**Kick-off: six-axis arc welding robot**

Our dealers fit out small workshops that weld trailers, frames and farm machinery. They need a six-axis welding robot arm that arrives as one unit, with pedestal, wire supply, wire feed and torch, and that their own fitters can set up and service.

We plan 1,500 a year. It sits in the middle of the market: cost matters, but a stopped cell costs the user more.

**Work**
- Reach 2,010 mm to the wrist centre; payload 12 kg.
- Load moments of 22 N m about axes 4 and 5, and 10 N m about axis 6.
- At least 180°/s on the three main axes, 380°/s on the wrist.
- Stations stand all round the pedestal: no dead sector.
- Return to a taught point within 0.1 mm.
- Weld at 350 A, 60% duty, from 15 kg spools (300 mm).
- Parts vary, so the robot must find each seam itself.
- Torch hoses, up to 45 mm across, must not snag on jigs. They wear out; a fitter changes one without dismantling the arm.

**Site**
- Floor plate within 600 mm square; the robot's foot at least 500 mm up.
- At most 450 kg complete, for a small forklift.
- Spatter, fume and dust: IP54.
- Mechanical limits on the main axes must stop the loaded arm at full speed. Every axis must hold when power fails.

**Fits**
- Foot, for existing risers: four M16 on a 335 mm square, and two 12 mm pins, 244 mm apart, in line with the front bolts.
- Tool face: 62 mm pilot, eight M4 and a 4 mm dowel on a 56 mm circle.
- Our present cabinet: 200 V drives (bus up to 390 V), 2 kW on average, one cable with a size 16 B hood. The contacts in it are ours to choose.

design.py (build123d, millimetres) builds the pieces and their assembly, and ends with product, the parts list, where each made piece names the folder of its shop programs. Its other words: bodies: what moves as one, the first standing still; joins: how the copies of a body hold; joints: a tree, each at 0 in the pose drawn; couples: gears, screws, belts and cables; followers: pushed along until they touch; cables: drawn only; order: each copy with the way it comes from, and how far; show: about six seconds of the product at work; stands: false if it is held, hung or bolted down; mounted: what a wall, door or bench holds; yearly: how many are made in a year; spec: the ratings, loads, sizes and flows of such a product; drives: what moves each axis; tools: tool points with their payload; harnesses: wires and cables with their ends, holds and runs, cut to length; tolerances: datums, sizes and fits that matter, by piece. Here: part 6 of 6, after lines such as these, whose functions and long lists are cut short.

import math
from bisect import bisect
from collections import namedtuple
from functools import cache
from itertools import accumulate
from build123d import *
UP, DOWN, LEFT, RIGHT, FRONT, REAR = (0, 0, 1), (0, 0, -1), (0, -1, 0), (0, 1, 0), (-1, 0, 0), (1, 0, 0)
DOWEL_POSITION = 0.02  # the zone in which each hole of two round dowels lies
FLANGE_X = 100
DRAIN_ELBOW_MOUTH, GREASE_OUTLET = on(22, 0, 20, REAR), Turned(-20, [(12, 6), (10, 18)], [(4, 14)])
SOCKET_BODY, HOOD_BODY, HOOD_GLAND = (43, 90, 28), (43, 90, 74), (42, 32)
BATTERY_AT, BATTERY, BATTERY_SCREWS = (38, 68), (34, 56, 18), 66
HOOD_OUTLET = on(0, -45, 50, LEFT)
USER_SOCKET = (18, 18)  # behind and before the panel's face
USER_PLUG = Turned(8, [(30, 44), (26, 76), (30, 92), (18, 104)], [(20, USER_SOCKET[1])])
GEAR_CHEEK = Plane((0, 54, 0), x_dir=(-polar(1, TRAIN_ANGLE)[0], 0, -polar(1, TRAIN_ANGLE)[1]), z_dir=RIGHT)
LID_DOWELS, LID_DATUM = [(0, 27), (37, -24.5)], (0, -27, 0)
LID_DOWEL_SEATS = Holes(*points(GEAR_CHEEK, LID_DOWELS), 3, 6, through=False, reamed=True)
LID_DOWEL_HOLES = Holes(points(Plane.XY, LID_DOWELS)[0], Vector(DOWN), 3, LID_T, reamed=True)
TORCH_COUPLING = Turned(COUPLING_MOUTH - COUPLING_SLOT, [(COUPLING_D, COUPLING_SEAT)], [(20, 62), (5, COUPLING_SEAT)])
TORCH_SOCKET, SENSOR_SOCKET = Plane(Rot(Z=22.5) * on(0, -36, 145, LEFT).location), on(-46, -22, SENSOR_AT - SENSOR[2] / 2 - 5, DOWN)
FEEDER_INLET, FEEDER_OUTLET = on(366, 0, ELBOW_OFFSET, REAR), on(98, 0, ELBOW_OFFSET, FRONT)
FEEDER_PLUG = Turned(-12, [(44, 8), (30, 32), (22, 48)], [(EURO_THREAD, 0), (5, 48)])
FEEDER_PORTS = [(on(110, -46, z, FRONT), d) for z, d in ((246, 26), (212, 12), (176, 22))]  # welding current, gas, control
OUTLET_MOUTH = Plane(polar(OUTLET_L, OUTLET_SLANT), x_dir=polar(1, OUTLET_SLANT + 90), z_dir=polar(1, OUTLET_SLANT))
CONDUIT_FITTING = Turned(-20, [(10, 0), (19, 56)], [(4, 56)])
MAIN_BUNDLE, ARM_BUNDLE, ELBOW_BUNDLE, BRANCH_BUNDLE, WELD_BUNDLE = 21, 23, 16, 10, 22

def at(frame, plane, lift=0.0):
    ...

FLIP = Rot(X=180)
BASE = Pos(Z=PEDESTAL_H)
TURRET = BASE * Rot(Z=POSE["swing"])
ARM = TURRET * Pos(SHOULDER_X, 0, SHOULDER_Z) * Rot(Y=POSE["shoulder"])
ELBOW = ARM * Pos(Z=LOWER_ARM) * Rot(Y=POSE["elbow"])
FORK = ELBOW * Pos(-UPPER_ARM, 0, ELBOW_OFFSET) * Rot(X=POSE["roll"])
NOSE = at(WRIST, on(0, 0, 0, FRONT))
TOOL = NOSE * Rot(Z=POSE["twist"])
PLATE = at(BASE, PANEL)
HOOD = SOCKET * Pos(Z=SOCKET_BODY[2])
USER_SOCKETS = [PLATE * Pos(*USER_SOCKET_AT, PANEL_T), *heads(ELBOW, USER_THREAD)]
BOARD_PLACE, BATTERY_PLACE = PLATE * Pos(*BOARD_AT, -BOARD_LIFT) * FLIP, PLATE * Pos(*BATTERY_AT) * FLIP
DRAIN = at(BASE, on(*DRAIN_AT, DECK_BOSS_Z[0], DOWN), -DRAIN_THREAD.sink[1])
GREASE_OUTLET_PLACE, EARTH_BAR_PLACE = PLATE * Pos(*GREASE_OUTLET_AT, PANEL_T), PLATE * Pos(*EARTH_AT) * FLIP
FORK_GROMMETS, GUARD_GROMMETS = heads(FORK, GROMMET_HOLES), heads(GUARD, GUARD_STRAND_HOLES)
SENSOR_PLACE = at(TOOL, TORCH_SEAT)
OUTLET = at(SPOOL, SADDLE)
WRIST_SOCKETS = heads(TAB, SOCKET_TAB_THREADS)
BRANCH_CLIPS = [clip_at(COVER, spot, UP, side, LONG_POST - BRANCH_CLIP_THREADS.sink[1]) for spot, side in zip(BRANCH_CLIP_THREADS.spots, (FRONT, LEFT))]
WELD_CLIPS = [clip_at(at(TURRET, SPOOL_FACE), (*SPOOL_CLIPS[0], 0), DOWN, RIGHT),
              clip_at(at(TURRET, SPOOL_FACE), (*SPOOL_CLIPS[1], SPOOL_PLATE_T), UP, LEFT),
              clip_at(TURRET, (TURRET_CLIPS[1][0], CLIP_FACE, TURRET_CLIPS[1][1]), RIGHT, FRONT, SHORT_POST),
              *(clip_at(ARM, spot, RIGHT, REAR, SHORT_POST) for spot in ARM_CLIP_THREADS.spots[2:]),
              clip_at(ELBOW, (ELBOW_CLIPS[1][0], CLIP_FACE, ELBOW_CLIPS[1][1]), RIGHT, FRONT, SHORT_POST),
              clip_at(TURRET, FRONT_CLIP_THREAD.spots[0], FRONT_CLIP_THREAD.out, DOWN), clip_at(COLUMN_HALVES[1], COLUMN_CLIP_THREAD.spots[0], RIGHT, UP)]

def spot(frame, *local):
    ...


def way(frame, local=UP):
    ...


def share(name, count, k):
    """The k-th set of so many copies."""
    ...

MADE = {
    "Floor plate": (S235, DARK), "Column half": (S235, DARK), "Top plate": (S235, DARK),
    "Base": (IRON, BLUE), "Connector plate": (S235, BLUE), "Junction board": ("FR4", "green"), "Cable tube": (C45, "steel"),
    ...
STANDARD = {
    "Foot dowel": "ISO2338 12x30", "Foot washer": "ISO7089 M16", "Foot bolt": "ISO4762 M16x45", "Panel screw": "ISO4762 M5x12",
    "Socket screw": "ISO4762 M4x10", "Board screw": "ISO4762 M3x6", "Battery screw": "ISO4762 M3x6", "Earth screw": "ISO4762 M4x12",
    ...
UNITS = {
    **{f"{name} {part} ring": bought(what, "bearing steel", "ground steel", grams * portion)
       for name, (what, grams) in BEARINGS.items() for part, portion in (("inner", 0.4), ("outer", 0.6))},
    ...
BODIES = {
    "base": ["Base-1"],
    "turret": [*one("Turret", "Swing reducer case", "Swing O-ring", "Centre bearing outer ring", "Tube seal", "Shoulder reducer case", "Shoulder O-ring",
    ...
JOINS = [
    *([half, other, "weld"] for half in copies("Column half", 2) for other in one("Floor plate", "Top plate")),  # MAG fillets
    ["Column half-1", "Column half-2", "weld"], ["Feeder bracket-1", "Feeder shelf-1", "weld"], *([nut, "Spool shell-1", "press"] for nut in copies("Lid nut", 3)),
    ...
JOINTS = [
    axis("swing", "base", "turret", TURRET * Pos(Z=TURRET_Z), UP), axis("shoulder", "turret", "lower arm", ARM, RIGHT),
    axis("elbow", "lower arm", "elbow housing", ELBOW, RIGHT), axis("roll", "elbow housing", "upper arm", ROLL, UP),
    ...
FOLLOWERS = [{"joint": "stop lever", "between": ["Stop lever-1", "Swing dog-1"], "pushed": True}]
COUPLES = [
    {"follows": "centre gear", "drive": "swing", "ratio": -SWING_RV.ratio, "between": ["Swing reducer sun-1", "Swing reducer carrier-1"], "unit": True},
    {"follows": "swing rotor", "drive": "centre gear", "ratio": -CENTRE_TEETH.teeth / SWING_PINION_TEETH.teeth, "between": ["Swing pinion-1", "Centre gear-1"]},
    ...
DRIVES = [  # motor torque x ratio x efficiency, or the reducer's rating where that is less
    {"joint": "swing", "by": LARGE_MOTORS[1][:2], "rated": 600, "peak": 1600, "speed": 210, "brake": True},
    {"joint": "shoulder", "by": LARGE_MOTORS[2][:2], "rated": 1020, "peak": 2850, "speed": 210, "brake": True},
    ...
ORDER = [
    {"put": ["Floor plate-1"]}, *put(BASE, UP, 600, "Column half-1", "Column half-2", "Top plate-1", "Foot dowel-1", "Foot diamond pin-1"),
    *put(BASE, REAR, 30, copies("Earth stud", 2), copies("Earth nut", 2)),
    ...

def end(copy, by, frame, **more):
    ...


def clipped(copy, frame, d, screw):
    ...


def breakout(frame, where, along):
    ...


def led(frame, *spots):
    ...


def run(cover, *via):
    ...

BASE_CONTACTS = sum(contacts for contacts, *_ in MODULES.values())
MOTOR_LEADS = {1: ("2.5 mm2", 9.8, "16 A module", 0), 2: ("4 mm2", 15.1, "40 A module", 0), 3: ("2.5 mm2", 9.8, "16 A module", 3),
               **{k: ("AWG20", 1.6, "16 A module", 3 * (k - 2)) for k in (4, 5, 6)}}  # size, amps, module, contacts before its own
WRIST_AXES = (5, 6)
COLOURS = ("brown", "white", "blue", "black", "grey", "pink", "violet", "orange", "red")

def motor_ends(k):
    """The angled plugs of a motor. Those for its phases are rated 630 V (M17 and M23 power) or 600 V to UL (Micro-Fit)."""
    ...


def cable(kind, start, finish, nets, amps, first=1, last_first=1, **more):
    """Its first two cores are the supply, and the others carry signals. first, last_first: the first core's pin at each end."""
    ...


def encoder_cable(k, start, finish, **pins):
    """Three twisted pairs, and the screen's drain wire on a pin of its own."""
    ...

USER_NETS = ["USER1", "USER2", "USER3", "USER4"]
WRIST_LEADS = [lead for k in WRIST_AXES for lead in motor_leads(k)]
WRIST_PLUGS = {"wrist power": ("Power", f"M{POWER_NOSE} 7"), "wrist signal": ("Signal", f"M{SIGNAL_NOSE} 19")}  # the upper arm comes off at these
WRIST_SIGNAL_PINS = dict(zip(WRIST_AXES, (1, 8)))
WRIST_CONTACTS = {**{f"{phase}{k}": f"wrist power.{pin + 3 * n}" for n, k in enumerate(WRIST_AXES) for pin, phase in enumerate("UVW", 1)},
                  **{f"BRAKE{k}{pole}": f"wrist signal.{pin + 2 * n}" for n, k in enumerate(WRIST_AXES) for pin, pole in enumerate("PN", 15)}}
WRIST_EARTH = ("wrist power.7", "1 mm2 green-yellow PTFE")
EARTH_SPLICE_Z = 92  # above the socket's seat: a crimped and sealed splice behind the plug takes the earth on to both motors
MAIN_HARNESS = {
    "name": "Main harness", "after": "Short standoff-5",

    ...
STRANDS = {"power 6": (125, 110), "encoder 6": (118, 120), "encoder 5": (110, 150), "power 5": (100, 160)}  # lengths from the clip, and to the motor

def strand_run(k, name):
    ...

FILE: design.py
WRIST_HARNESS = {
    "name": "Wrist harness", "after": "Twist belt-1",
    "ends": {**{name: end(f"{kind} socket-1", by, socket * Pos(Z=USER_SOCKET[1]), fitted_in_place=True, after="Short standoff-5")
                for (name, (kind, by)), socket in zip(WRIST_PLUGS.items(), WRIST_SOCKETS)},
             "earth splice": {"by": "splice", "body": "elbow housing", "fitted_in_place": True, **breakout(WRIST_SOCKETS[0], (0, 0, EARTH_SPLICE_Z), UP)},
             **{name: {**plug, "fitted_in_place": True} for k in WRIST_AXES for name, plug in motor_ends(k).items()}},
    "holds": {"cover": clipped("Branch clip-1", BRANCH_CLIPS[0], BRANCH_BUNDLE, 7), "plugs": breakout(ELBOW, (-170, 175, 318), (0.5, -1, 0)),
              **{f"{seat} {name}": {"by": grommet, "after": grommet, **breakout(place, (0, 0, -5), DOWN)}
                 for k, (seat, places) in enumerate((("fork", FORK_GROMMETS), ("guard", GUARD_GROMMETS)), 1)
                 for name, grommet, place in zip(STRANDS, share("Grommet", len(STRANDS), k), places)}},
    "runs": [run("sleeve", "wrist power", 22, "earth splice", 70, "plugs"), run("sleeve", "wrist signal", 95, "plugs"),
             run("sleeve", "plugs", 240, *led(ELBOW, (-85, 60, 315)), "cover"),
             *(strand_run(k, name) for k, name in enumerate(STRANDS))],
    "wires": [*([net, "earth splice.1" if net == "PE" else WRIST_CONTACTS[net], *rest] for net, _, *rest in WRIST_LEADS),
              ["PE", "earth splice.1", *WRIST_EARTH]],
    "cables": [encoder_cable(k, "wrist signal", f"encoder {k}", first=pin) for k, pin in WRIST_SIGNAL_PINS.items()]}
GREASE_TUBE = {
    "name": "Grease tube", "after": "Bond screw-3",
    "ends": {"drain": end("Drain elbow-1", "fitting", at(DRAIN, DRAIN_ELBOW_MOUTH)),
             "outlet": end("Grease outlet-1", "fitting", GREASE_OUTLET_PLACE * Pos(Z=GREASE_OUTLET.start) * FLIP)},
    "runs": [["drain", 250, *led(BASE, (130, 105, 45)), "outlet"]],
    "cables": [{"kind": "PU hose 6x4", "d": 6, "from": "drain", "to": "outlet"}]}
BATTERY_LEAD = {
    "name": "Battery lead", "after": "Battery screw-1",
    "ends": {"pack": end("Battery pack-1", "lead", BATTERY_PLACE * Pos(-8, -22, BATTERY[2]), pitch=2, row=way(PLATE, REAR)),
             "J8": {"board": "Junction board-1", "ref": "J8"}},
    "runs": [run("twisted", "pack", 155, *led(BASE, (225, -25, 112)), "J8")],
    "wires": [["CELL1", "pack.1", "J8.1", "AWG24 red", 0.001], ["GND", "pack.2", "J8.2", "AWG24 black", 0.001]]}
CONTROLLER_CABLE = {
    "name": "Controller cable",
    "ends": {"hood": end("Base socket-1", f"heavy-duty {BASE_CONTACTS}", at(HOOD, HOOD_OUTLET, HOOD_GLAND[1]), drawn="Cable hood-1"),
             "cabinet": {"by": "open", "at": [560, -20, 18], "out": list(FRONT)}},
    "runs": [["hood", 710, [345, -20, 220], "cabinet"]],
    "cables": [{"kind": "hybrid robot supply cable", "d": 32, "from": "hood", "to": "cabinet", "amps": MOTOR_LEADS[2][1]}]}
USER_CABLE = {
    "name": "User cable",
    "ends": {"plug": end("User socket-1", "M23 4", USER_SOCKETS[0] * Pos(Z=USER_PLUG.outside[-1][1]), drawn="User plug-1"),
             "cabinet": {"by": "open", "at": [560, 20, 5], "out": list(FRONT)}},
    "runs": [["plug", 885, [425, 88, 590], [380, 60, 490], [345, 25, 300], [380, 20, 50], "cabinet"]],
    "cables": [cable("4x0.5 cable", "plug", "cabinet", USER_NETS, 1, d=7)]}
FEEDER_NETS = ["FEED+", "FEED-", "VALVE", "GND", "CRASH1", "CRASH2", "+24V", "SEAM"]  # valve and seam finder share the return
# The bundle is fixed low on the pedestal. Its slack hangs in a loop, which lifts as the swing draws it round the pedestal
WELDING_BUNDLE = {
    "name": "Welding bundle", "after": "Conduit fitting-1",
    "ends": {"welder": {"by": "open", "at": [560, -70, 12], "out": list(FRONT)},
             **{name: end("Wire feeder-1", by, at(ELBOW, port))
                for name, by, (port, _) in zip(("current", "gas", "control"), ("screw", "fitting", "M17 8"), FEEDER_PORTS)}},
    "holds": {**{f"clip {k}": clipped(f"Weld clip-{k}", clip, WELD_BUNDLE, k + 8) for k, clip in enumerate(WELD_CLIPS, 1)},
              "feeder": breakout(ELBOW, (-22, -15, 140), (0, -1, 0.5))},
    "runs": [run("ties", "welder", 640, [270, -70, 200], [380, -70, 40], "clip 8"),
             run("ties", "clip 8", 1680, [215, -290, 250], [280, -360, 90], [370, -340, 260],
                 *led(TURRET, (370, -290, 200), (360, -215, 470), (275, -190, 610)), "clip 1"),
             run("ties", "clip 1", 670, *led(TURRET, (75, -190, 570), (120, -190, 490), (205, -195, 420), (180, -222, 345), (110, -228, 280)), "clip 2"),
             run("ties", "clip 2", 335, *led(TURRET, (-190, -160, 260)), "clip 7", 350, *led(TURRET, (-205, 115, 240), (-145, 215, 240)), "clip 3"),
             run("braid", "clip 3", 520, *led(TURRET, (-130, 260, 500)), "clip 4"), run("braid", "clip 4", 303, "clip 5"),
             run("braid", "clip 5", 540, *led(ARM, (90, 250, 720)), "clip 6"),
             run("braid", "clip 6", 330, *led(ELBOW, (-85, 205, 150), (-55, 130, 138), (-26, 60, 128)), "feeder"),
             *(["feeder", length, name] for name, length in zip(("current", "gas", "control"), (185, 165, 100)))],
    "wires": [["WELD", "welder.1", "current.1", "70 mm2 black flex", 270]],
    "cables": [{"kind": "black PU hose 8x5", "d": 8, "from": "welder", "to": "gas"}, cable("8x0.5 robot cable", "welder", "control", FEEDER_NETS, 3.6, first=2)]}
TORCH_CABLE = {
    "name": "Torch cable",
    "ends": {"feeder": end("Wire feeder-1", "heavy-duty 6", at(ELBOW, FEEDER_OUTLET, FEEDER_PLUG.outside[-1][1]), drawn="Feeder plug-1", amps=350, mm2=50),
             "torch": end("Torch swivel-1", "heavy-duty 6", NOSE * Pos(Z=TORCH_COUPLING.inside[0][1]) * FLIP, drawn="Torch coupling-1", amps=350, mm2=50)},
    "runs": [["feeder", 1229, *led(ELBOW, (-100, -6, 200), (-340, -6, 204)), *led(FORK, (340, 0, 5), (190, 0, 5), (70, 0, 30)), "torch"]],
    "cables": [{"kind": "black torsion-rated MIG torch hose", "d": 16, "from": "feeder", "to": "torch",
                "cores": [["WELD", "1", "1", "black 50 mm2", 270],
                          *([net, str(n), str(n), f"{COLOURS[n]} 0.5 mm2", 0.13] for n, net in enumerate(FEEDER_NETS[3:], 2))]}]}
SENSOR_LEAD = {
    "name": "Seam finder lead", "after": "Sensor foot screw-3",
    "ends": {"sensor": end("Seam finder-1", "M8 3", at(SENSOR_PLACE, SENSOR_SOCKET)), "mount": end("Torch mount-1", "M8 3", at(TOOL, TORCH_SOCKET), exit=way(TOOL))},
    "runs": [["mount", 148, "sensor"]],
    "cables": [cable("3x0.25 cable", "mount", "sensor", ["+24V", "GND", "SEAM"], 0.13, d=4)]}
HARNESSES = [MAIN_HARNESS, WRIST_HARNESS, GREASE_TUBE, BATTERY_LEAD, CONTROLLER_CABLE, USER_CABLE, WELDING_BUNDLE, TORCH_CABLE, SENSOR_LEAD]
CONDUIT_ENDS = [at(OUTLET, OUTLET_MOUTH, CONDUIT_FITTING.outside[-1][1]), at(ELBOW, FEEDER_INLET)]
# The loop is 2.6 m long: with the arm bowed right over, it still bends on no less than 150
CABLES = [{"d": 10, "finish": "black plastic",  # the Bowden conduit that leads the welding wire from the spool to the feeder
           "through": [["turret", spot(CONDUIT_ENDS[0]), way(CONDUIT_ENDS[0])], ["turret", spot(TURRET, 560, -235, 540), [0.82, 0.1, -0.56]],
                       ["turret", spot(TURRET, 1080, -170, 260), list(REAR)], ["turret", spot(TURRET, 1350, -110, 530), list(UP)],
                       ["elbow housing", spot(CONDUIT_ENDS[1]), way(CONDUIT_ENDS[1], DOWN)]]}]


def dowelled_face(holes, on_face):
    """What a dowelled joint is made to: its face is the datum, and both holes are reamed in the set-up that mills it."""
    bores = [spot(Pos(mouth - holes.out * holes.depth / 2)) for mouth in holes.spots]
    return {"datums": [spot(Pos(on_face)), *bores], "features": [{"at": bore_axis, "size": "H7", "position": DOWEL_POSITION} for bore_axis in bores]}


TOLERANCES = {"Wrist body": dowelled_face(LID_DOWEL_SEATS, GEAR_CHEEK.from_local_coords(LID_DATUM)), "Gear lid": dowelled_face(LID_DOWEL_HOLES, LID_DATUM)}

product = {
    "name": "Six-axis arc welding robot, 2,010 mm reach",
    "yearly": 1500,
    "pieces": {**{name: {"folder": name.lower().replace(" ", "_"), "material": material, "finish": finish} for name, (material, finish) in MADE.items()},
               **{name: {"bought": what} for name, what in STANDARD.items()}, **UNITS},
    "bodies": BODIES, "joins": JOINS, "joints": JOINTS, "couples": COUPLES, "followers": FOLLOWERS, "drives": DRIVES,
    "tools": [{"on": "Tool flange-1", "at": spot(TOOL, 0, 0, FLANGE_X), "payload_kg": 12}],
    "harnesses": HARNESSES, "cables": CABLES, "order": ORDER, "tolerances": TOLERANCES,
    "show": [
        {"move": {"swing": -35, "shoulder": -42, "elbow": -4, "roll": 40, "bend": -35, "twist": -60}, "seconds": 1.8},
        {"move": {"swing": 30, "shoulder": -42, "elbow": -4, "roll": -40, "bend": -35, "twist": 60, "spool": 120}, "seconds": 3, "steady": True},
        {"move": {"swing": -150, "shoulder": -10, "elbow": 25, "roll": 90, "bend": 40, "twist": 180}, "seconds": 1.6},
        {"move": {"swing": 0, "shoulder": 0, "elbow": 0, "roll": 0, "bend": 0, "twist": 0}, "seconds": 1.8}],
    "stands": False, "mounted": ["Floor plate-1"],
    # 261 kg of robot, and by estimate 92 kg of pedestal and 37 kg of feeder, spool, torch and their brackets
    "spec": {"grams": 390000, "volts": 200, "watts": 2000, "ip": 54, "mates": [["Tool flange-1", "PCD 56"], ["Base-1", "holes 335"]]},
}
